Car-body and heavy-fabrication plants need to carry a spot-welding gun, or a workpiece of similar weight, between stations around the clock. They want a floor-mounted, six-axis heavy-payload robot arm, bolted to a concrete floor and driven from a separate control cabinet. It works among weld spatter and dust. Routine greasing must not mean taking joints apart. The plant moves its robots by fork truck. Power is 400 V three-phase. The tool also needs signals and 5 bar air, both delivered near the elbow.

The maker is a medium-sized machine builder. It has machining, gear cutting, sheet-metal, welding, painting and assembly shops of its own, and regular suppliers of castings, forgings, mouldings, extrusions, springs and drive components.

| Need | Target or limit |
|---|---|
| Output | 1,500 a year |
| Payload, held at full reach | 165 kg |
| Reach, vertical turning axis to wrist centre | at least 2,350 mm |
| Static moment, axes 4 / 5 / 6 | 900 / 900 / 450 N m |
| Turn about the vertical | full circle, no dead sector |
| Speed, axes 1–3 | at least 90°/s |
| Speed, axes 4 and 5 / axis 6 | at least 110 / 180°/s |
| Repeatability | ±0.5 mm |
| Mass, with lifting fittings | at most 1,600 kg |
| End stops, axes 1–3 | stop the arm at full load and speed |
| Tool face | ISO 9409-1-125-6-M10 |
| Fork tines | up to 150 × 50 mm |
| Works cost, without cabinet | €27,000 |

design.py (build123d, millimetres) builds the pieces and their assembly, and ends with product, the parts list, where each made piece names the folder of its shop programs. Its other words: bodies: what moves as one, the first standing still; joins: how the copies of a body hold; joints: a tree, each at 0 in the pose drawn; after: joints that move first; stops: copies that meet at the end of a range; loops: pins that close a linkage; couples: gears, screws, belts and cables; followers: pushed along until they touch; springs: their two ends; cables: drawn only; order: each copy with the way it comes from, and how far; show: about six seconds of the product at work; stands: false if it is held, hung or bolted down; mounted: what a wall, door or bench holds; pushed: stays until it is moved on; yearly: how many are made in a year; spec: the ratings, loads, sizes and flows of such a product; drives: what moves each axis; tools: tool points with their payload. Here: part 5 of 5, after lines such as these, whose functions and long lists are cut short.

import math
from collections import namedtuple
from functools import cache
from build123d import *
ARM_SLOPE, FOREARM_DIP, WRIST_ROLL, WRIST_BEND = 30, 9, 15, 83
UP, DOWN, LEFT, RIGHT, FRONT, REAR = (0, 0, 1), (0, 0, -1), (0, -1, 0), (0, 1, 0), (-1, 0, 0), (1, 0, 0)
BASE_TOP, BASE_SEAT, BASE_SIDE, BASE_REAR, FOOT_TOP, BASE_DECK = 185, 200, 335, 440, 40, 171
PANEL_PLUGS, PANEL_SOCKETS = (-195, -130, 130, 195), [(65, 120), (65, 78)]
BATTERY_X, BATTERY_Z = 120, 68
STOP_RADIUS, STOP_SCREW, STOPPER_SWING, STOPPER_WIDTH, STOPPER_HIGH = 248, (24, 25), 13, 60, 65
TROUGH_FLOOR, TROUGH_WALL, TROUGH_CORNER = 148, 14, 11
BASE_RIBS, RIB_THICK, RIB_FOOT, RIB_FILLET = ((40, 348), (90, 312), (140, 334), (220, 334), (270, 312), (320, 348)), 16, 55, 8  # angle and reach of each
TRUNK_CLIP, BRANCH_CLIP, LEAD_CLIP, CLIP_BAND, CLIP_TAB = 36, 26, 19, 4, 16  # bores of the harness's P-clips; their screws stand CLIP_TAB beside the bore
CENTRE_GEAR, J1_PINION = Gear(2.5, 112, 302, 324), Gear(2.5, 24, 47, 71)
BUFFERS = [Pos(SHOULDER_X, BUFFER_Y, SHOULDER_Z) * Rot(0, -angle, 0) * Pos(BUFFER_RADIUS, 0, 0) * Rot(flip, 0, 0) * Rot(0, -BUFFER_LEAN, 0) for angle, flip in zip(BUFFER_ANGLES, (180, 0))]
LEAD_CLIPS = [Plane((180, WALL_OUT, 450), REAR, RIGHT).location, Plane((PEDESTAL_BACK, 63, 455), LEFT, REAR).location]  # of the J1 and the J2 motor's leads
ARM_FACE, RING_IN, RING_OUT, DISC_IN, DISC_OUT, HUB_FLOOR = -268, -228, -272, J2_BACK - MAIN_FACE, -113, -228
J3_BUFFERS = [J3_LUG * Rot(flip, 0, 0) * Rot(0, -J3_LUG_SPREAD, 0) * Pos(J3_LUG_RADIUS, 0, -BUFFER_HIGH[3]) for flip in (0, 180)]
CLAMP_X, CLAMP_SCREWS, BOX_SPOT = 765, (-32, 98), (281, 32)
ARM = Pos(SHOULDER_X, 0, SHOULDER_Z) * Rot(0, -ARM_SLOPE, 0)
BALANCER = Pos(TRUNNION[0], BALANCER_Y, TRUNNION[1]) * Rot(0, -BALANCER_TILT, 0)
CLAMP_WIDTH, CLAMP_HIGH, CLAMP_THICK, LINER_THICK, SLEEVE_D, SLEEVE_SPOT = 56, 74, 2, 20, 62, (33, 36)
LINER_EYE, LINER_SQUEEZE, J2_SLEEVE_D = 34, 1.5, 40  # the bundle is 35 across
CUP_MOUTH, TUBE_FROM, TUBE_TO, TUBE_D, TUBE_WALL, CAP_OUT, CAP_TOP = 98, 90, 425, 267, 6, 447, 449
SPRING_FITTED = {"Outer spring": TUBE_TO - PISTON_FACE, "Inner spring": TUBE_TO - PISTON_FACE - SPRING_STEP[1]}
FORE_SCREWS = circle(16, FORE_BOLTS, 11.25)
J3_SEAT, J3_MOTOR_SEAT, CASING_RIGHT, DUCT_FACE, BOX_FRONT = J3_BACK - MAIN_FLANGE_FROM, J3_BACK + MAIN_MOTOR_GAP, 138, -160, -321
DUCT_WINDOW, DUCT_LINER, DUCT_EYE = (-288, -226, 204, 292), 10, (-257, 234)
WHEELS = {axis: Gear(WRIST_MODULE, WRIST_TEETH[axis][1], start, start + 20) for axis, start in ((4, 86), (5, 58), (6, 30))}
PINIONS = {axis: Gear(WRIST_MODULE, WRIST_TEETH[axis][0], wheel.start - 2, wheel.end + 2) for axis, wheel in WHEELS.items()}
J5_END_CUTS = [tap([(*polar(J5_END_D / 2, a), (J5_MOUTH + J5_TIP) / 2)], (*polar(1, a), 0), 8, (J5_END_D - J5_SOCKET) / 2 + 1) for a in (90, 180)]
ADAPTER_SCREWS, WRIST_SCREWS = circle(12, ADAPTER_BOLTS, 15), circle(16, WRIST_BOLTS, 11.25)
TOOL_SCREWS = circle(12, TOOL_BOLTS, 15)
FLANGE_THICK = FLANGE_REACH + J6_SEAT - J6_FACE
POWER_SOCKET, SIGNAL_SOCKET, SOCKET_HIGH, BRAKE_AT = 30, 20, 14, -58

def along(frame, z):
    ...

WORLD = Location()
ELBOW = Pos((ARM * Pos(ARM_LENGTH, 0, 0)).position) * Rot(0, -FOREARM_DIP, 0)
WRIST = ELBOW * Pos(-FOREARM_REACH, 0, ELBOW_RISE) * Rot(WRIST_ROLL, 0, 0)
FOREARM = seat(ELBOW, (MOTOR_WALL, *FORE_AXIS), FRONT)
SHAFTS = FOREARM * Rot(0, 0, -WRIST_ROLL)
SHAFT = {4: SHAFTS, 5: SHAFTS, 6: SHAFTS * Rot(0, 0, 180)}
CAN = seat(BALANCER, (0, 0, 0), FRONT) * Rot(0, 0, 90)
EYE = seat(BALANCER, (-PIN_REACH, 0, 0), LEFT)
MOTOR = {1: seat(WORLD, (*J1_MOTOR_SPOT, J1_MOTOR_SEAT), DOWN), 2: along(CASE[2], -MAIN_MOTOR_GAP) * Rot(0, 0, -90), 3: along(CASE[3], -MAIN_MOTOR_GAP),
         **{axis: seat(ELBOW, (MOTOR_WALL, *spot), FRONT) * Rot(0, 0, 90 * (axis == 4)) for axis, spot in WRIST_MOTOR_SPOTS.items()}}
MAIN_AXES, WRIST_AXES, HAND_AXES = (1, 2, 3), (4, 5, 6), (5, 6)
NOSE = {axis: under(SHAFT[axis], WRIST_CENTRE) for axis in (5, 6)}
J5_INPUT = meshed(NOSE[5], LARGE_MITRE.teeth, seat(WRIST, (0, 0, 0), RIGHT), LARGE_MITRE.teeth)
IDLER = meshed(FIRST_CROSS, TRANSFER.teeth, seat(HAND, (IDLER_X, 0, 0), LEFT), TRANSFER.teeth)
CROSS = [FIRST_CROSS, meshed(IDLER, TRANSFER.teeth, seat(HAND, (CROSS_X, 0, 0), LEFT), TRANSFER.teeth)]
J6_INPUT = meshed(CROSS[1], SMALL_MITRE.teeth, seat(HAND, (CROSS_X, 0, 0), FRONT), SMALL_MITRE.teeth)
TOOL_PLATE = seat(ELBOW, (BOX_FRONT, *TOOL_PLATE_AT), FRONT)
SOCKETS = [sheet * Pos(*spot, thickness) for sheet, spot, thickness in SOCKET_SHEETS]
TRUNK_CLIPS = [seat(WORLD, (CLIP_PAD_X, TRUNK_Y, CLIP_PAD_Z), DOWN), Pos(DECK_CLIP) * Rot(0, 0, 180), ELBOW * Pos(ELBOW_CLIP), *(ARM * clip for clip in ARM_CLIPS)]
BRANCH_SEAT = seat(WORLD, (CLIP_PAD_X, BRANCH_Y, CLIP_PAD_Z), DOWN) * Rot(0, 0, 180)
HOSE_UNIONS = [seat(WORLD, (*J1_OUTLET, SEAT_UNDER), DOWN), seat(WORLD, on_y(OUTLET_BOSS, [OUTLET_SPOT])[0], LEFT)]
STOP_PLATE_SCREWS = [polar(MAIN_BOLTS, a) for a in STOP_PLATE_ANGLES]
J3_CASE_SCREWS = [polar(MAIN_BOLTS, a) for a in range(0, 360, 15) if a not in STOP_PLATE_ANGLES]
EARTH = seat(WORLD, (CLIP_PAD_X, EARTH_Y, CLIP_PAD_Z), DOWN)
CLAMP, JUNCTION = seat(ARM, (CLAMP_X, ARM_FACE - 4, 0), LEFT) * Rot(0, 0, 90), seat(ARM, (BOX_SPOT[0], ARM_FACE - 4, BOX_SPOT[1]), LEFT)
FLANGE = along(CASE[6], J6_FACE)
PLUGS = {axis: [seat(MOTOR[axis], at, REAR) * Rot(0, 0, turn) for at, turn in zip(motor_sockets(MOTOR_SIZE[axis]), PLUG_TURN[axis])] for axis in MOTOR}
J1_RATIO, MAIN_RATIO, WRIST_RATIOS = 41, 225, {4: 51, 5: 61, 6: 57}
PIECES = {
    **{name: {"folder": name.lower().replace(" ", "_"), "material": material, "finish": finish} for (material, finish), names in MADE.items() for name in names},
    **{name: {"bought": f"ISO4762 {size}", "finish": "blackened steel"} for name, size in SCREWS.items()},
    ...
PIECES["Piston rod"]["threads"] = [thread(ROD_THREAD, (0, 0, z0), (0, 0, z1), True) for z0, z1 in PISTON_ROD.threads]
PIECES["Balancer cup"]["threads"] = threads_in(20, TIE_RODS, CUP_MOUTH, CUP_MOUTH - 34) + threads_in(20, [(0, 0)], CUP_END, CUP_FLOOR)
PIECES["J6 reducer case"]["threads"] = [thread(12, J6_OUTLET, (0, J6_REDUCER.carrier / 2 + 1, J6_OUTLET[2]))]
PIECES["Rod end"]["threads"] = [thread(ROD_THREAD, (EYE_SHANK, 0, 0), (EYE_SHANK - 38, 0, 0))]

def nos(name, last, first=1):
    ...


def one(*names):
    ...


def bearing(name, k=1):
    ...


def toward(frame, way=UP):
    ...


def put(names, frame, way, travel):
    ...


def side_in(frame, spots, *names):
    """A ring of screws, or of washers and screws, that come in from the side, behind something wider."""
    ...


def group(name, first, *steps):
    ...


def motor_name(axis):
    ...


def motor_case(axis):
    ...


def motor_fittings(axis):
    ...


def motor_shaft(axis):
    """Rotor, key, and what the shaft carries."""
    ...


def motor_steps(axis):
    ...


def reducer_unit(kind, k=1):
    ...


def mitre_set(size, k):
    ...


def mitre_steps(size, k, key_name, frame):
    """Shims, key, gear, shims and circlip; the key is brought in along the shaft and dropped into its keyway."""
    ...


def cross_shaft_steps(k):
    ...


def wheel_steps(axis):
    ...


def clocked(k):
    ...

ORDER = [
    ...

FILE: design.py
    put("Battery plate", WORLD, LEFT, 30), put(nos("Battery plate screw", 4), WORLD, LEFT, 30), put("Battery case", WORLD, LEFT, 100), put(nos("Battery case screw", 2), WORLD, LEFT, 30),
    put(["Pipe seal-1", "J1 stopper-1", *nos("Crush tube", 2)], WORLD, UP, 80), put(nos("Crush tube screw", 2), WORLD, UP, 80),
    group("J1 reducer", [*reducer_unit("J1"), "J1 reducer input-1"], put(one("J1 O ring", "J1 stop screw"), WORLD, DOWN, 50)),
    put("@J1 reducer", WORLD, UP, 100), put(nos("J1 carrier screw", 12), WORLD, UP, 130),
    group("centre gear", ["Centre gear-1"], put(bearing("6820"), WORLD, DOWN, 30), put("Cable pipe", WORLD, UP, 180)), put("@centre gear", WORLD, UP, 170), put(nos("Centre gear screw", 6), WORLD, UP, 40),
    put("J1 table", WORLD, UP, 120), put("J1 dog", WORLD, UP, 30), put(nos("Dog screw", 2), WORLD, UP, 40), put("Dog guard", WORLD, REAR, 120), put(nos("Guard screw", 2), WORLD, UP, 100),
    put("Turret", WORLD, UP, 100), put(nos("Turret screw", 12), WORLD, UP, 150),
    put(nos("Pipe screw", 4), WORLD, UP, 30), *[put([f"J2 buffer-{k}"], buffer, UP, 20) for k, buffer in enumerate(BUFFERS, 1)], put(nos("Spring pin", 2), WORLD, UP, 40),
    put(one("Trunk clip-2", "Grease nipple-6", "Drain plug"), WORLD, UP, 40), put(["Clip screw-2"], WORLD, UP, 40),
    *[put([name], clip, UP, 30) for k, clip in enumerate(LEAD_CLIPS, 1) for name in (f"Lead clip-{k}", f"Clip screw-{k + 6}")], *motor_steps(1),
    put(reducer_unit("Main"), WORLD, RIGHT, 220), put("Reducer O ring", WORLD, RIGHT, 110), group("J2 plate", ["J2 motor plate-1"], put("Input seal", WORLD, RIGHT, 40)), put("@J2 plate", WORLD, RIGHT, 130), put(nos("J2 case screw", 24), WORLD, RIGHT, 120),
    clocked(1), group("arm", ["Lower arm-1"], *[put([f"J3 buffer-{k}"], ARM * buffer, UP, 20) for k, buffer in enumerate(J3_BUFFERS, 1)]),
    put("@arm", WORLD, LEFT, 300), put(nos("Hub screw", 18) + nos("Post screw", 6), WORLD, LEFT, 240), put(nos("Stop hole screw", 19), WORLD, LEFT, 40), put(bearing("6212"), WORLD, LEFT, 40),
    put(["Trunk clip-4"], ARM, FRONT, 320), {"put": ["Trunk clip-5"], "path": [toward(ARM, move) for move in ((0, -20, 0), (110, 0, -10), (0, -100, 0))]}, put([*nos("Clip screw", 5, 4), "Drain plug-7"], WORLD, LEFT, 190),
    group("balancer", ["Piston rod-1"], put("Piston", CAN, DOWN, 60), put("Piston nut", CAN, DOWN, 50), put(one("Inner spring", "Outer spring"), CAN, UP, 600),
          group("cup", ["Balancer cup-1"], put("Thrust washer", WORLD, LEFT, 40), put(["Thrust washer-2"], WORLD, RIGHT, 40),
                put(bearing("NA4908"), WORLD, LEFT, 40), put(bearing("NA4908", 2), WORLD, RIGHT, 40), put(nos("Tie rod", 4), CAN, UP, 50), put("Balancer tube", CAN, UP, 400)), put("@cup", CAN, DOWN, 500),
          group("front cap", ["Balancer front cap-1"], put("Guide bush", CAN, UP, 90), put([*nos("Bush screw", 4), "Rod wiper-1", "Grease nipple-7"], CAN, UP, 20)), put("@front cap", CAN, UP, 280), put(nos("Tie rod nut", 4), CAN, UP, 40), put("Rod nut", CAN, UP, 70),
          group("rod end", ["Rod end-1"], put("Crank spacer", EYE, UP, 80), put(bearing("22209"), EYE, UP, 50), put("Rod end circlip", EYE, UP, 20)), put("@rod end", CAN, UP, 50)),
    put("@balancer", CAN, DOWN, 750), put(["Trunnion cap-2"], WORLD, RIGHT, 80), put(nos("Trunnion screw", 24, 13), WORLD, RIGHT, 40), put("Crank pin", WORLD, LEFT, 220), put(nos("Crank pin screw", 2), WORLD, LEFT, 30),
    group("cover", ["Cable cover-1"], put(["Cover screw-3"], WORLD, LEFT, 30), put("Cover nut", WORLD, RIGHT, 20)), put("@cover", WORLD, LEFT, 150), put(nos("Cover screw", 2), WORLD, LEFT, 30),
    {"put": ["Side plate-1"], "path": [[0, 0, 30], [0, -120, 0]]}, {"put": nos("Foot screw", 5), "path": [[0, 0, 70], [0, 20, 0], [-750, 0, 0]]},
    put("Shoulder cap", WORLD, LEFT, 110), put(nos("Shoulder cap screw", 10), WORLD, LEFT, 50), put("Hole plug", WORLD, LEFT, 30),
    put("Trunnion cap", WORLD, LEFT, 80), put(nos("Trunnion screw", 12), WORLD, LEFT, 40), put("Jack plug", CAN, DOWN, 30),
    group("elbow", ["Elbow casing-1"], put(["Input seal-2"], WORLD, RIGHT, 40), group("J3 reducer", reducer_unit("Main", 2), put(["Reducer O ring-2"], WORLD, RIGHT, 50), clocked(2)), put("@J3 reducer", WORLD, LEFT, 120),
          put("J3 stop plate", WORLD, LEFT, 70), put(nos("J3 case screw", len(J3_CASE_SCREWS)) + nos("Stop plate screw", len(STOP_PLATE_SCREWS)), WORLD, LEFT, 110),
          put("Duct liner", WORLD, LEFT, 30), put(["Trunk clip-3"], WORLD, LEFT, 80), put(["Clip screw-3"], ELBOW, UP, 30), clocked(6),
          group("tool plate", ["Tool plate-1"], put([*nos("Round socket", 3, 2), "Air union-2"], TOOL_PLATE, UP, 30), put(nos("Socket nut", 5, 3), TOOL_PLATE, DOWN, 30)), put("@tool plate", TOOL_PLATE, UP, 40), put(nos("Tool plate screw", 4), TOOL_PLATE, UP, 30)),
    put("@elbow", WORLD, RIGHT, 150), put(nos("Hub screw", 36, 19) + nos("Post screw", 12, 7), WORLD, LEFT, 130),
    group("forearm", ["Forearm-1"], put(bearing("6012"), SHAFTS, DOWN, 40), put("J4 bearing circlip", SHAFTS, DOWN, 20), put("J4 shaft", SHAFTS, UP, 700), *wheel_steps(4),
          put("J4 seal", SHAFTS, UP, 110), put("Tube seal", SHAFTS, UP, 20), put(bearing("6012", 2), SHAFTS, UP, 90), {"put": ["J4 key-2"], "path": [toward(SHAFTS, (8, 0, 0)), toward(SHAFTS, (0, 0, 80))]},
          group("J4 reducer", [*reducer_unit("J4"), "J4 reducer input-1"], put("J4 O ring", SHAFTS, DOWN, 40), clocked(3)), put("@J4 reducer", SHAFTS, UP, 80), put(nos("J4 case screw", 12), SHAFTS, UP, 80),
          group("adapter", ["J4 adapter-1"], put("Adapter seal", SHAFTS, DOWN, 40), put(["Drain plug-4"], SHAFTS, RIGHT, 20)), put("@adapter", SHAFTS, UP, 30), put(nos("Adapter screw", 12), SHAFTS, UP, 80), clocked(7),
          group("inner shafts", ["J5 shaft end-1"], put("Needle bearing", SHAFTS, UP, 50),
                group("J6 shaft", ["J6 shaft end-1"], put("J6 shaft", SHAFTS, DOWN, 30), put(bearing("6004"), SHAFTS, DOWN, 1000), put("J6 end circlip", SHAFTS, DOWN, 1000)),
                put("@J6 shaft", SHAFTS, DOWN, 160), put("J6 bearing circlip", SHAFTS, DOWN, 1000),
                group("J5 shaft", ["J5 shaft-1"], put("J5 end key", SHAFT[5], REAR, 20)), put("@J5 shaft", SHAFTS, DOWN, 1000), *[put([f"J5 end screw-{k}"], SHAFT[5], cut.way, 20) for k, cut in enumerate(J5_END_CUTS, 1)],
                group("cartridge", ["Pinion cartridge-1"], put(bearing("3208"), SHAFTS, UP, 50), put("Cartridge circlip", SHAFTS, UP, 20), put("Cartridge O ring", SHAFTS, UP, 220)), put("@cartridge", SHAFTS, UP, 260),
                *mitre_steps("Large", 1, "J5 key-2", NOSE[5]), *mitre_steps("Small", 1, "Mitre key-1", NOSE[6])),
          put("@inner shafts", SHAFTS, UP, 900), put("Adapter O ring", SHAFTS, UP, 280), put(bearing("6808"), SHAFTS, DOWN, 80), *wheel_steps(5), put(bearing("6903"), SHAFTS, DOWN, 50), *wheel_steps(6), put("Forearm O ring", SHAFTS, DOWN, 170)),
    put("@forearm", SHAFTS, UP, 200), *side_in(FOREARM, FORE_SCREWS, "Large washer", "Forearm screw"),
    put("Wrist body", SHAFTS, UP, 280), *side_in(SHAFTS, WRIST_SCREWS, "Wrist screw"), put(["Drain plug-6"], WRIST, DOWN, 20),
    group("J5 reducer", [*reducer_unit("J5"), "J5 reducer input-1"], *mitre_steps("Large", 2, "J5 key-3", J5_INPUT), put("J5 O ring", WRIST, LEFT, 60), clocked(4)),
    put("@J5 reducer", WRIST, RIGHT, 80), put(nos("J5 case screw", 16), WRIST, RIGHT, 60),
    *cross_shaft_steps(1), group("hand", ["Wrist housing-1"], put(nos("Dowel", 2), WRIST, RIGHT, 40), put("Outboard seal", WRIST, LEFT, 70)), put("@hand", WRIST, LEFT, 300), put(bearing("6814"), WRIST, LEFT, 70), put("Outboard circlip", WRIST, LEFT, 60),
    put("Wrist cheek", WRIST, RIGHT, 40), put(nos("Small washer", 18) + nos("Large washer", 21, 17), WRIST, RIGHT, 30), put(nos("J5 output screw", 18) + nos("Cheek screw", 5) + ["Cheek plug-1"], WRIST, RIGHT, 50),
    *cross_shaft_steps(2), put("Idler pin", WRIST, LEFT, 60), put(nos("Transfer gear", 2), WRIST, LEFT, 50), put(nos("Transfer circlip", 2), WRIST, LEFT, 30),
    group("idler", ["Idler gear-1"], put(bearing("6202"), IDLER, DOWN, 30), put("Idler bearing circlip", IDLER, DOWN, 10)), put("@idler", WRIST, LEFT, 50), put("Idler circlip", WRIST, LEFT, 30),
    put("Wrist gasket", WRIST, LEFT, 30), put("Wrist cover", WRIST, LEFT, 30), put(nos("Wrist cover screw", 6) + nos("Grease plug", 3), WRIST, LEFT, 30),
    group("J6 reducer", [*reducer_unit("J6"), "J6 reducer input-1"], *mitre_steps("Small", 4, "Mitre key-4", J6_INPUT), put("J6 O ring", FLANGE, DOWN, 50), clocked(5)),
    put("@J6 reducer", FLANGE, UP, 70), put(nos("J6 case screw", 8), FLANGE, UP, 60),
    put("Tool flange", FLANGE, UP, 30), put(nos("Flange screw", len(TOOL_SCREWS)), FLANGE, UP, 40),
    *[step for axis in (2, 3, 4, 5, 6) for step in motor_steps(axis)],
    put(nos("Drain plug", 3, 2), WORLD, RIGHT, 20), put(["Drain plug-8"], FLANGE, RIGHT, 20), put("Lead guard", WORLD, RIGHT, 20), put(nos("Lead guard screw", 2), WORLD, RIGHT, 20), put("Clamp liner", WORLD, LEFT, 30),
    put(one("Harness clamp", "Junction box"), WORLD, LEFT, 60), put(nos("Arm fitting screw", 4) + ["Grease nipple-2"], WORLD, LEFT, 90), put(one("Grease nipple", "Grease nipple-3", "Grease nipple-4", "Grease nipple-5"), WORLD, RIGHT, 20)]


def rings(side, *names):
    return [f"Bearing {name} {side}-{k}" for name, k in (n if isinstance(n, tuple) else (n, 1) for n in names)]


def motor_on(*axes):
    return [name for axis in axes for names in (motor_case(axis), *motor_fittings(axis)) for name in names]


BODIES = {
    "base": ["Base-1"],
    "J1 stopper": ["J1 stopper-1"],
    "turret": [*one("Turret", "J1 table", "J1 dog", "J1 stop screw", "Cable pipe", "J2 motor plate", "Reducer O ring", "Input seal", "Side plate", "Shoulder cap", "Hole plug", "Cable cover", "Grease nipple"),
               *one("Trunk clip-2", "Clip screw-2", "Grease nipple-6"), *nos("Drain plug", 2), *nos("J2 buffer", 2), *nos("Lead clip", 2), *nos("Clip screw", 8, 7),
               *reducer_unit("J1")[:3], *reducer_unit("Main")[:3], *motor_on(1, 2), *rings("inner", "6820", "6212", "NA4908", ("NA4908", 2)), *nos("Dog screw", 2), *nos("Turret screw", 12), *nos("Pipe screw", 4),
               *nos("J2 case screw", 24), *nos("Foot screw", 5), *nos("Spring pin", 2), *nos("Shoulder cap screw", 10), *nos("Trunnion cap", 2), *nos("Trunnion screw", 24), *nos("Cover screw", 3), "Cover nut-1"],
    "lower arm": [*one("Lower arm", "Crank pin", "Crank spacer", "Harness clamp", "Clamp liner", "Junction box", "Grease nipple-2", "Drain plug-7"), *nos("Trunk clip", 5, 4), *nos("Clip screw", 5, 4),
                  *nos("Main reducer carrier", 2), *nos("Hub screw", 36), *nos("Post screw", 12), *nos("Stop hole screw", 19),
                  *nos("Clocking pin", 2), *nos("J3 buffer", 2), *nos("Crank pin screw", 2), *nos("Arm fitting screw", 4), *rings("outer", "6212"), *rings("inner", "22209")],
    "balancer": [*one("Balancer cup", "Balancer tube", "Balancer front cap", "Guide bush", "Rod wiper", "Jack plug", "Grease nipple-7", "Outer spring", "Inner spring"), *nos("Tie rod", 4), *nos("Tie rod nut", 4), *nos("Bush screw", 4),
                 *nos("Thrust washer", 2), *rings("outer", "NA4908", ("NA4908", 2))],
    "balancer rod": [*one("Piston rod", "Piston", "Rod end", "Rod end circlip", "Piston nut", "Rod nut"), *rings("outer", "22209")],
    "forearm": [*one("Elbow casing", "Forearm", "Tool plate", "Forearm O ring", "J4 O ring", "Reducer O ring-2", "Input seal-2"), *reducer_unit("Main", 2)[:3], *reducer_unit("J4")[:3], *motor_on(3, 4, 5, 6),
                *one("J3 stop plate", "Duct liner", "Trunk clip-3", "Clip screw-3", "Clocking pin-6", "J4 bearing circlip"), *nos("J3 case screw", len(J3_CASE_SCREWS)), *nos("Stop plate screw", len(STOP_PLATE_SCREWS)), *nos("Large washer", 16),
                *nos("Tool plate screw", 4), *nos("Round socket", 3, 2), *one("Air union-2", "J4 seal", "Drain plug-3"), *nos("Socket nut", 5, 3), *nos("Forearm screw", 16), *nos("J4 case screw", 12), *nos("Grease nipple", 5, 3),
                "Lead guard-1", *nos("Lead guard screw", 2), *rings("outer", "6012", ("6012", 2))],
    "wrist": [*one("Wrist body", "J4 reducer carrier", "J4 adapter", "Pinion cartridge", "Cartridge circlip", "J5 O ring", "Cartridge O ring", "Cross bearing circlip", "Clocking pin-3", "Clocking pin-7", "Drain plug-6"), *reducer_unit("J5")[:3],
              *one("Adapter seal", "Adapter O ring", "Drain plug-4"), *nos("Adapter screw", 12), *nos("Wrist screw", 16), *nos("J5 case screw", 16), *rings("outer", "3208", "6205", ("6205", 2)), *rings("inner", "6814")],
    "hand": [*one("Wrist housing", "Wrist cheek", "Wrist cover", "J5 reducer carrier", "Idler pin", "Idler circlip", "Cheek plug", "Wrist gasket", "J6 O ring", "Outboard circlip", "Cross bearing circlip-2", "Clocking pin-4"), *reducer_unit("J6")[:3],
             *one("Outboard seal", "Drain plug-8"), *nos("J5 output screw", 18), *nos("Small washer", 18), *nos("Cheek screw", 5), *nos("Large washer", 21, 17), *nos("Dowel", 2),
             *nos("Wrist cover screw", 6), *nos("Grease plug", 3), *nos("J6 case screw", 8), *rings("outer", "6814", ("6205", 3), ("6205", 4)), *rings("inner", "6202")],
    "flange": [*one("Tool flange", "J6 reducer carrier", "Clocking pin-5"), *nos("Flange screw", len(TOOL_SCREWS))],
    **{f"J{axis} rotor": motor_shaft(axis) for axis in MOTOR},
    "centre gear": [*one("Centre gear", "J1 reducer input"), *nos("Centre gear screw", 6), *rings("outer", "6820")],
    "J4 shaft": [*one("J4 shaft", "J4 wheel", "J4 circlip", "J4 reducer input", "Tube seal"), *nos("J4 key", 2), *rings("inner", "6012", ("6012", 2)), *rings("outer", "6808")],
    "J5 shaft": [*one("J5 shaft", "J5 shaft end", "J5 end key", "J5 wheel", "J5 circlip", "Needle bearing", "J6 bearing circlip"), *mitre_set("Large", 1), *nos("J5 key", 2), *nos("J5 end screw", 2),
                 *rings("inner", "6808", "3208"), *rings("outer", "6903", "6004")],
    "J6 shaft": [*one("J6 shaft", "J6 shaft end", "J6 end circlip", "J6 wheel", "J6 circlip", "J6 key", "Mitre key"), *mitre_set("Small", 1), *rings("inner", "6903", "6004")],
    "J5 input": [*one("J5 reducer input", "J5 key-3"), *mitre_set("Large", 2)],
    **{f"cross shaft {k}": [*one(f"Cross shaft-{k}", f"Transfer gear-{k}", f"Transfer key-{k}", f"Transfer circlip-{k}", f"Mitre key-{k + 1}"), *mitre_set("Small", k + 1), *rings("inner", ("6205", 2 * k - 1), ("6205", 2 * k))] for k in (1, 2)},
    "idler": [*one("Idler gear", "Idler bearing circlip"), *rings("outer", "6202")],
    "J6 input": [*one("J6 reducer input", "Mitre key-4"), *mitre_set("Small", 4)]}
# What the inner and the outer ring are pressed onto and into; None: the ring floats.
BEARING_SEATS = {("6820", 1): ("Cable pipe", "Centre gear"), ("6212", 1): (None, "Lower arm"), ("NA4908", 1): (None, "Balancer cup"), ("NA4908", 2): (None, "Balancer cup"),
                 ("22209", 1): ("Crank pin", "Rod end"), ("6012", 1): ("J4 shaft", "Forearm"), ("6012", 2): (None, "Forearm"), ("6808", 1): ("J5 shaft", None), ("6903", 1): ("J6 shaft", None), ("6004", 1): ("J6 shaft end", "J5 shaft end"),
                 ("3208", 1): ("J5 shaft end", "Pinion cartridge"), ("6814", 1): ("Wrist body", "Wrist housing"), ("6202", 1): ("Idler pin", "Idler gear"),
                 **{("6205", k): ("Cross shaft", "Wrist body") for k in (1, 2)}, **{("6205", k): ("Cross shaft-2", "Wrist housing") for k in (3, 4)}}
CLOCKED = [("Main reducer carrier", "Lower arm"), ("Main reducer carrier-2", "Lower arm"), ("J4 reducer carrier", "J4 adapter"), ("J5 reducer carrier", "Wrist cheek"), ("J6 reducer carrier", "Tool flange"),
           ("Elbow casing", "Forearm"), ("J4 adapter", "Wrist body")]
PRESSED = [("Pipe seal", "Base"), ("Input seal", "J2 motor plate"), ("Input seal-2", "Elbow casing"), ("J4 seal", "Forearm"), ("Idler pin", "Wrist housing"), ("Hole plug", "Side plate"),
           ("Tube seal", "J4 shaft"), ("Adapter seal", "J4 adapter"), ("Outboard seal", "Wrist housing"), ("Needle bearing", "J5 shaft end"), ("Rod wiper", "Guide bush"), ("Duct liner", "Elbow casing"), *[(pin, "Wrist housing") for pin in nos("Dowel", 2)],
           *[(pin, part) for pin in nos("Spring pin", 2) for part in ("Turret", "Side plate")], *[(f"Clocking pin-{k}", part) for k, parts in enumerate(CLOCKED, 1) for part in parts]]
CLIPPED = [*[(f"J{axis} circlip", f"J{axis} shaft") for axis in WRIST_AXES], ("Transfer circlip", "Cross shaft"), ("Transfer circlip-2", "Cross shaft-2"), ("Idler circlip", "Idler pin"), ("J6 end circlip", "J6 shaft end"),
           ("Large mitre circlip", "J5 shaft end"), ("Large mitre circlip-2", "J5 reducer input"), *zip(nos("Small mitre circlip", 4), ("J6 shaft end", "Cross shaft", "Cross shaft-2", "J6 reducer input")),
           ("Cross bearing circlip", "Wrist body"), ("Cross bearing circlip-2", "Wrist housing"), ("Outboard circlip", "Wrist housing"), ("Idler bearing circlip", "Idler gear"), ("Rod end circlip", "Rod end"),
           ("J4 bearing circlip", "Forearm"), ("J6 bearing circlip", "J5 shaft end"), ("Cartridge circlip", "Pinion cartridge")]


def hinge(name, on, moves, frame, way=UP, travel=None):
    return {"name": name, "type": "hinge", "on": on, "moves": moves, "at": list(frame.position), "axis": toward(frame, way), **({"range": travel} if travel else {})}


def gearing(follows, drive, ratio, follower, driver, **more):
    return {"follows": follows, "drive": drive, "ratio": ratio, "between": one(follower, driver), **more}


def drive(axis, rated, peak, speed, **more):
    kind, k = motor_name(axis)
    return {"joint": f"J{axis}", "by": [f"{kind} motor stator-{k}", f"{kind} motor rotor-{k}"], "rated": rated, "peak": peak, "speed": speed, "brake": True, **more}


def on(body, frame, point, way):
    return [body, list((frame * Pos(point)).position), list(Vector(toward(frame, way)).normalized())]


def strand(route, across, high, side=RIGHT):
    """One cable of a bundle that follows a route; across and high are its place in the bundle."""
    points, side = [], Vector(side)
    for body, point, way in route:
        side = (side - Vector(way) * side.dot(Vector(way))).normalized()
        points.append([body, list(Vector(point) + side * across + Vector(way).cross(side) * high), way])
    return points


def into_plug(axis, lead):
    size = SIGNAL_SOCKET if lead else POWER_SOCKET
    return on("turret" if axis < 3 else "forearm", PLUGS[axis][lead], (size + 14, 0, 23 + size / 2), FRONT)


def out_of(point):
    return [point[0], point[1], [-c for c in point[2]]]


def from_panel(y, z):
    return on("base", WORLD, (BASE_REAR - 17, y, z), FRONT)


def through(body, clip, d, way, beside=0):
    return on(body, clip, (beside, 0, d / 2 + CLIP_BAND), way)


def path(body, frame, *legs):
    return [on(body, frame, point, way) for point, way in legs]


def beside_liner(side):
    return on("lower arm", ARM, (CLAMP_X + side * LINER_THICK / 2, ARM_FACE - 4 - SLEEVE_SPOT[1], SLEEVE_SPOT[0]), REAR)


# The J2 span is 420 long and rises to the axis in front of the rod end, so that it only bends as the arm swings, to a radius of 70 at the least
J2_SLEEVE = [through("turret", TRUNK_CLIPS[1], TRUNK_CLIP, REAR, 10), *path("turret", WORLD, ((-318, -169, 507), (0.1, 0, 1)), ((-299, -169, 621), (-0.4, 0, 1))), through("lower arm", TRUNK_CLIPS[3], TRUNK_CLIP, FRONT, 10)]
ARM_SLEEVE = [on("lower arm", ARM, (500, -281, 76), (1, -0.35, -0.06)), beside_liner(-1)]
# The elbow's loop is 900 long, so that it lies slack over the hub when the duct has swung to the far side, 630 from the clamp.
J3_SLEEVE = [beside_liner(1), *path("lower arm", ARM, ((880, -395, -30), (0.4, -0.9, -0.1)), ((890, -560, 80), (-0.1, -0.25, 1))),
             *path("forearm", ELBOW, ((-270, -440, 240), (-0.25, 0.9, 0.3)), ((DUCT_EYE[0], DUCT_FACE - 35, DUCT_EYE[1]), RIGHT))]
# The harness twists with J1 between the clips of base and turret, and is held on both sides of J2 and of J3.
TRUNK = [through("base", TRUNK_CLIPS[0], TRUNK_CLIP, FRONT), *path("base", WORLD, ((90, -12, 75), FRONT), ((-12, -12, 160), UP)),
         *path("turret", WORLD, ((-12, -12, 355), UP), ((-50, -95, 432), (-0.5, -0.85, -0.1))), through("turret", TRUNK_CLIPS[1], TRUNK_CLIP, REAR, -10), *J2_SLEEVE,
         *(through("lower arm", clip, TRUNK_CLIP, FRONT, -10) for clip in TRUNK_CLIPS[3:]), *ARM_SLEEVE, *J3_SLEEVE,
         *path("forearm", ELBOW, ((DUCT_EYE[0] + 1, DUCT_FACE + DUCT_LINER / 2, DUCT_EYE[1]), (0.1, 1, 0)), ((-215, -125, 228), (1, 0.06, -0.08))), through("forearm", TRUNK_CLIPS[2], TRUNK_CLIP, REAR)]
BRANCH = [through("base", BRANCH_SEAT, BRANCH_CLIP, REAR), *path("base", WORLD, ((110, 20, 95), FRONT), ((18, 18, 170), UP)), *path("turret", WORLD, ((18, 18, 365), UP))]
CROSSING = [*TRUNK, *path("forearm", ELBOW, ((-39, -86, 234), (0.55, 0.83, -0.05)), ((-28, -27, 168), (-0.25, 0.15, -0.95)), ((-96, 40, 88), (-0.2, 0.97, -0.1)), ((-100, 125, 88), RIGHT))]
IN_LEAD_CLIP = {(axis, lead): on("turret", clip, (0, across, LEAD_CLIP / 2 + CLIP_BAND), way) for axis, clip, way in zip((1, 2), LEAD_CLIPS, (REAR, FRONT)) for lead, across in ((0, 3.5), (2, -6))}

# (motor, 0 power or 2 encoder): diameter, place on the panel, route, place in the bundle, which fills its clips, and way on to the plug
LEADS = {
    (1, 0): (12, (-195, 120), BRANCH, (-6, -2), [*path("turret", WORLD, ((100, 50, 445), (1, 0.03, 0))), IN_LEAD_CLIP[1, 0], *path("turret", WORLD, ((235, 100, 520), (0, 0.5, 0.85)))]),
    (1, 2): (7, (130, 120), BRANCH, (3.5, -8), [*path("turret", WORLD, ((100, 50, 456), (1, 0.03, 0))), IN_LEAD_CLIP[1, 2], *path("turret", WORLD, ((242, 54, 515), UP), ((177, 54, 680), (-0.1, 0, 1)))]),
    (2, 0): (12, (-195, 95), BRANCH, (6, 2), [*path("turret", WORLD, ((-45, 22, 445), (-0.9, 0.2, 0.3))), IN_LEAD_CLIP[2, 0], *path("turret", WORLD, ((-140, 190, 480), (-0.75, 0.6, 0.1)))]),
    (2, 2): (7, (130, 95), BRANCH, (-3.5, 8), [*path("turret", WORLD, ((-42, 24, 457), (-0.9, 0.2, 0.3))), IN_LEAD_CLIP[2, 2], *path("turret", WORLD, ((-120, 200, 495), (-0.3, 1, 0.1)))]),
    (3, 0): (12, (-195, 70), CROSSING, (5.5, -9.5), path("forearm", ELBOW, ((-125, 195, 10), (0, 0.3, -0.95)), ((-10, 235, -122), (1, 0.15, -0.1)), ((100, 252, -108), (0.85, 0, 0.5)))),
    (3, 2): (7, (130, 70), CROSSING, (13.5, -3), path("forearm", ELBOW, ((-125, 215, 20), (0, 0.35, -0.95)), ((-20, 275, -118), (1, 0.3, -0.1)), ((85, 312, -95), (0.8, 0.1, 0.6)))),
    (4, 0): (11, (-130, 120), TRUNK, (-4, 1.5), path("forearm", ELBOW, ((-45, -104, 234), (0.7, 0.7, 0)), ((4, -42, 230), (0.7, 0.7, -0.05)))),
    (4, 2): (7, (195, 120), TRUNK, (-13.5, -3), path("forearm", ELBOW, ((-70, -124, 228), (1, 0.1, 0.1)), ((60, -128, 244), REAR))),
    (5, 0): (11, (-130, 95), CROSSING, (-6.5, -10), path("forearm", ELBOW, ((-62, 195, 145), (0.55, 0.1, 0.8)), ((-5, 188, 218), (0.65, -0.1, 0.75)))),
    (5, 2): (7, (195, 95), CROSSING, (-13, 4.5), path("forearm", ELBOW, ((-48, 212, 140), (0.7, 0.1, 0.7)), ((28, 212, 226), (0.7, -0.15, 0.7)))),
    (6, 0): (11, (-130, 70), CROSSING, (3, 11.5), path("forearm", ELBOW, ((-30, 192, 104), (1, 0, 0)))),
    (6, 2): (7, (195, 70), CROSSING, (11.5, 7.5), path("forearm", ELBOW, ((-35, 218, 106), (1, 0.1, 0)), ((45, 190, 104), (0.9, -0.4, 0))))}
POWER, ENCODER = ({axis: [from_panel(*plug), *strand(route, *place), *onward, into_plug(axis, lead)] for (axis, lead), (_, plug, route, place, onward) in LEADS.items() if lead == kind} for kind in (0, 2))
# motor: the point of its power cable, counted from the plug, where the brake pair leaves the jacket, and its way on
BRAKE_PAIRS = {1: (-3, path("turret", WORLD, ((222, 78, 438), (0, 1, -0.15)))), 2: (-3, path("turret", WORLD, ((-150, 135, 510), (-0.85, 0.3, 0.4)))),
               3: (-6, path("forearm", ELBOW, ((-122, 70, 10), (0, -0.1, -1)), ((0, 30, -118), (1, -0.2, 0)), ((112, 14, -80), (0.6, 0, 0.8)))),
               4: (-4, path("forearm", ELBOW, ((-45, -124, 240), REAR), ((-12, -98, 234), (0, 1, -0.15)))),
               5: (-4, path("forearm", ELBOW, ((-126, 188, 145), (-0.1, 0.1, 1)), ((-118, 182, 232), (0.25, -0.05, 1)))), 6: (-4, [])}


def tool_line(k, place):
    """From the panel's round socket or air union to that of the tool plate."""
    return [on("base", SOCKETS[k], (0, 0, -14), DOWN), *strand(CROSSING[:-2], *place), *path("forearm", ELBOW, ((-125, 12 + 14 * k, 78), (-0.85, 0.35, -0.4))),
            on("forearm", SOCKETS[len(PANEL_SOCKETS) + k], (0, 0, -14), UP)]


SIGNAL_LINE, AIR_LINE = tool_line(0, (6.5, 1)), tool_line(1, (-7.5, 11))
# Electrics. The controller stands in a cabinet of its own; its cables plug into the four connectors of the panel, and its stop circuit
# opens the amplifiers' contactor and the brake supply, so that all six spring brakes close.
#   400 V three-phase from one servo amplifier for each axis. All motors give 1.5 N m an ampere, and so 360 V of their own at 3940 rpm.
#       20 A rated, 50 A peak to J1, J2 and J3 (first connector; 4 x 4 mm2, 12 across); 7.5 A rated, 19 A peak to J4, J5 and J6 (second connector; 4 x 2.5 mm2, 11 across).
#       The fourth core earths the motor.
#   90 V DC, 0.5 A for each brake, from the controller's brake relay: a pair in the jacket of the motor's power cable, led out to the brake plug.
#   5 V, 0.3 A and serial data for each absolute encoder, from the axis card: screened pairs, 7 across (third connector J1 to J3, fourth J4 to J6).
#   6 V from the four D cells in the base keeps all six encoders' counts: fused battery lead to the third connector, a two-core jumper from there to the fourth, and on through the encoder cables.
#   24 V, 2 A for the tool, its inputs and outputs and the hand-broken switch: signal cable to both sockets of the tool plate, with a spur to the arm's junction box.
#   Earth: 6 mm2 from the first connector to its own screw in the base; turret and elbow are earthed through their motors' bare flanges.
#   Air for the tool, 5 bar: yellow hose between the unions of panel and tool plate; its valves belong to the tool.
CABLES = [*[{"d": LEADS[axis, lead][0], "finish": "black rubber", "through": points} for lead, cables in ((0, POWER), (2, ENCODER)) for axis, points in cables.items()],
          *[{"d": 6, "finish": "black rubber", "through": [POWER[axis][start], *onward, into_plug(axis, 1)]} for axis, (start, onward) in BRAKE_PAIRS.items()],
          {"d": 5, "finish": "black rubber", "through": [*path("base", WORLD, ((BATTERY_X, 69 - BASE_SIDE, BATTERY_Z), RIGHT), ((170, -143, RIB_FOOT - 14), (0.6, 0.8, 0)), ((310, 60, 48), (0.7, 0.7, 0.05))), out_of(from_panel(PANEL_PLUGS[2], 60))]},
          {"d": 5, "finish": "black rubber", "through": [from_panel(PANEL_PLUGS[2] + 9, 60), on("base", WORLD, (BASE_REAR - 50, sum(PANEL_PLUGS[2:]) / 2 + 4, 56), RIGHT), out_of(from_panel(PANEL_PLUGS[3], 60))]},  # the battery's jumper
          {"d": 8, "finish": "black rubber", "through": SIGNAL_LINE}, {"d": 8, "finish": "#e0b820 plastic", "through": AIR_LINE},
          {"d": 5, "finish": "black rubber", "through": [SIGNAL_LINE[11], *path("lower arm", ARM, ((230, -212, 66), (0.85, -0.5, 0.1))), on("lower arm", JUNCTION, (12, 38, 0), UP)]},
          {"d": 6, "finish": "black rubber", "through": [SIGNAL_LINE[-2], on("forearm", SOCKETS[-1], (0, 0, -14), UP)]},
          {"d": 5, "finish": "#7ab030 plastic", "through": [from_panel(PANEL_PLUGS[0], 60), on("base", EARTH, (22, 0, 3.5), FRONT)]},
          {"d": 8, "finish": "white plastic", "through": [on("base", HOSE_UNIONS[0], (0, 0, 18), UP), on("base", WORLD, (-62, 150, 90), (-0.35, 1, 0)), on("base", HOSE_UNIONS[1], (0, 0, 18), DOWN)]},  # J1's old grease
          *[{"d": d, "finish": "#77777f fabric", "through": sleeve} for d, sleeve in ((J2_SLEEVE_D, J2_SLEEVE), (SLEEVE_D, ARM_SLEEVE), (SLEEVE_D, J3_SLEEVE))]]

product = {
    "name": "Six-axis heavy payload robot, 165 kg",
    "yearly": 1500,
    "pieces": PIECES,
    "bodies": BODIES,
    # The faces between J1 reducer, table, turret and cable pipe, those of the reducers' outputs, and the plugs' threads take liquid sealant, which isn't drawn
    "joins": [*[[f"Fork pocket-{k}", f"Fork bar-{k}", "weld"] for k in range(1, 5)],  # MAG fillet welds
              *[[*one("J6 shaft end", "J6 shaft"), join] for join in ("press", "weld")],  # laser-welded all round and dressed flush
              *[[*one(*pair), "press"] for pair in PRESSED], *[[*one(*pair), "snap"] for pair in CLIPPED],
              *[[*one(ring_name, holder), "press"] for name, holders in BEARING_SEATS.items() for ring_name, holder in zip(bearing(*name), holders) if holder]],
    "joints": [
        hinge("J1", "base", "turret", WORLD, UP, [-180, 180]), hinge("J2", "turret", "lower arm", ARM, LEFT, [0, 140]),  # 60 back to 80 forward: 2627 to the wrist centre
        {**hinge("J3", "lower arm", "forearm", ELBOW, RIGHT, [-10, 220]), "after": {"J2": 30}},  # the controller lets the forearm swing right over only once the arm is off the balancer
        hinge("J4", "forearm", "wrist", WRIST, REAR, [-360 - WRIST_ROLL, 360 - WRIST_ROLL]), hinge("J5", "wrist", "hand", WRIST, RIGHT, [WRIST_BEND - 125, WRIST_BEND + 125]), hinge("J6", "hand", "flange", FLANGE, UP, [-360, 360]),
        hinge("balancer swing", "turret", "balancer", BALANCER, RIGHT), {**hinge("balancer stroke", "balancer", "balancer rod", CAN), "type": "slide"},
        hinge("J1 stopper", "base", "J1 stopper", along(WORLD, TROUGH_FLOOR), UP, [-STOPPER_SWING, STOPPER_SWING]),
        *[hinge(f"J{axis} rotor", "turret" if axis < 3 else "forearm", f"J{axis} rotor", MOTOR[axis], UP if axis < 4 else DOWN) for axis in MOTOR],
        hinge("centre gear", "turret", "centre gear", along(WORLD, CENTRE_GEAR.start)), hinge("J4 shaft", "forearm", "J4 shaft", along(SHAFTS, 160), DOWN),
        hinge("J5 shaft", "forearm", "J5 shaft", NOSE[5]), hinge("J6 shaft", "forearm", "J6 shaft", NOSE[6]), hinge("J5 input", "wrist", "J5 input", J5_INPUT),
        hinge("cross shaft 1", "hand", "cross shaft 1", CROSS[0]), hinge("idler", "hand", "idler", IDLER), hinge("cross shaft 2", "hand", "cross shaft 2", CROSS[1]), hinge("J6 input", "hand", "J6 input", J6_INPUT)],
    "followers": [{"joint": "J1 stopper", "between": one("J1 stopper", "J1 stop screw"), "pushed": True}],
    "stops": [{"joint": "J1 stopper", "at": end, "between": one("J1 stopper", f"Crush tube-{k}")} for k, end in ((1, -STOPPER_SWING), (2, STOPPER_SWING))],
    "loops": [{"between": ["balancer rod", "lower arm"], "at": list(EYE.position), "axis": list(RIGHT)}],
    "springs": [{"copy": f"{name}-1", "from": ["balancer rod", list(along(CAN, TUBE_TO - fitted).position)], "to": ["balancer", list(along(CAN, TUBE_TO).position)]} for name, fitted in SPRING_FITTED.items()],
    "couples": [
        gearing("centre gear", "J1", J1_RATIO, "J1 reducer input", "J1 reducer carrier", unit=True), gearing("J1 rotor", "centre gear", CENTRE_GEAR.teeth / J1_PINION.teeth, "J1 pinion", "Centre gear"),
        *[gearing(f"J{axis} rotor", f"J{axis}", MAIN_RATIO, f"Main reducer input-{axis - 1}", f"Main reducer carrier-{axis - 1}", unit=True) for axis in (2, 3)],
        *[gearing(follows, f"J{axis}", WRIST_RATIOS[axis], f"J{axis} reducer input", f"J{axis} reducer carrier", unit=True) for axis, follows in ((4, "J4 shaft"), (5, "J5 input"), (6, "J6 input"))],
        gearing("J5 shaft", "J5 input", -1, "Large mitre gear", "Large mitre gear-2"), gearing("cross shaft 2", "J6 input", -1, "Small mitre gear-3", "Small mitre gear-4"),
        gearing("idler", "cross shaft 2", -1, "Idler gear", "Transfer gear-2"), gearing("cross shaft 1", "idler", -1, "Transfer gear", "Idler gear"), gearing("J6 shaft", "cross shaft 1", -1, "Small mitre gear", "Small mitre gear-2"),
        *[gearing(f"J{axis} rotor", f"J{axis} shaft", -WHEELS[axis].teeth / PINIONS[axis].teeth, f"J{axis} pinion", f"J{axis} wheel") for axis in WRIST_AXES]],
    # Rated: the motor's stall torque x ratio, with 0.8 for a reducer and 0.97 for a pair of gears; it is held without end, and given at top speed (12 kW on J2 and J3) only for the second or so of a move.
    # With 165 kg at the wrist's full 900 N m, gravity asks 4460 N m of J3, and of J2, after the balancer, 4980 at the most (forearm level).
    "drives": [drive(1, 4400, 11000, 105), drive(2, 5400, 13500, 105), drive(3, 5400, 13500, 105), drive(4, 1200, 3000, 130), drive(5, 1050, 2600, 130, **{"with": "J4"}),
               drive(6, 590, 1200, 210, **{"with": "J5"})],  # the J6 motor turns with J4 too
    "tools": [{"on": "Tool flange-1", "at": list(along(FLANGE, FLANGE_THICK).position), "payload_kg": 165}],
    "cables": CABLES,
    "order": ORDER,
    "show": [{"move": {"J2": 60, "J3": 70}, "seconds": 1.2}, {"move": {"J1": 50, "J2": 95, "J3": 75, "J4": -12, "J5": 20}, "seconds": 1.2}, {"move": {"J1": -60, "J2": 55, "J3": 85, "J5": 110, "J6": 180}, "seconds": 1.6},
             {"move": {"J2": 80, "J3": 105, "J4": 120, "J5": 30, "J6": -90}, "seconds": 1.3}, {"move": {"J1": 0, "J2": 0, "J3": 0, "J4": 0, "J5": 0, "J6": 0}, "seconds": 1.7}],
    "stands": False,
    "mounted": ["Base-1"],
    "spec": {"grams": 1300000, "mates": [["Tool flange-1", "PCD 125"]],
             "loads": [{"on": "Tool flange-1", "newtons": 1620, "way": list(DOWN)}, *[{"joint": f"J{axis}", "newton_metres": moment} for axis, moment in ((4, 900), (5, 900), (6, 450))]]},
}
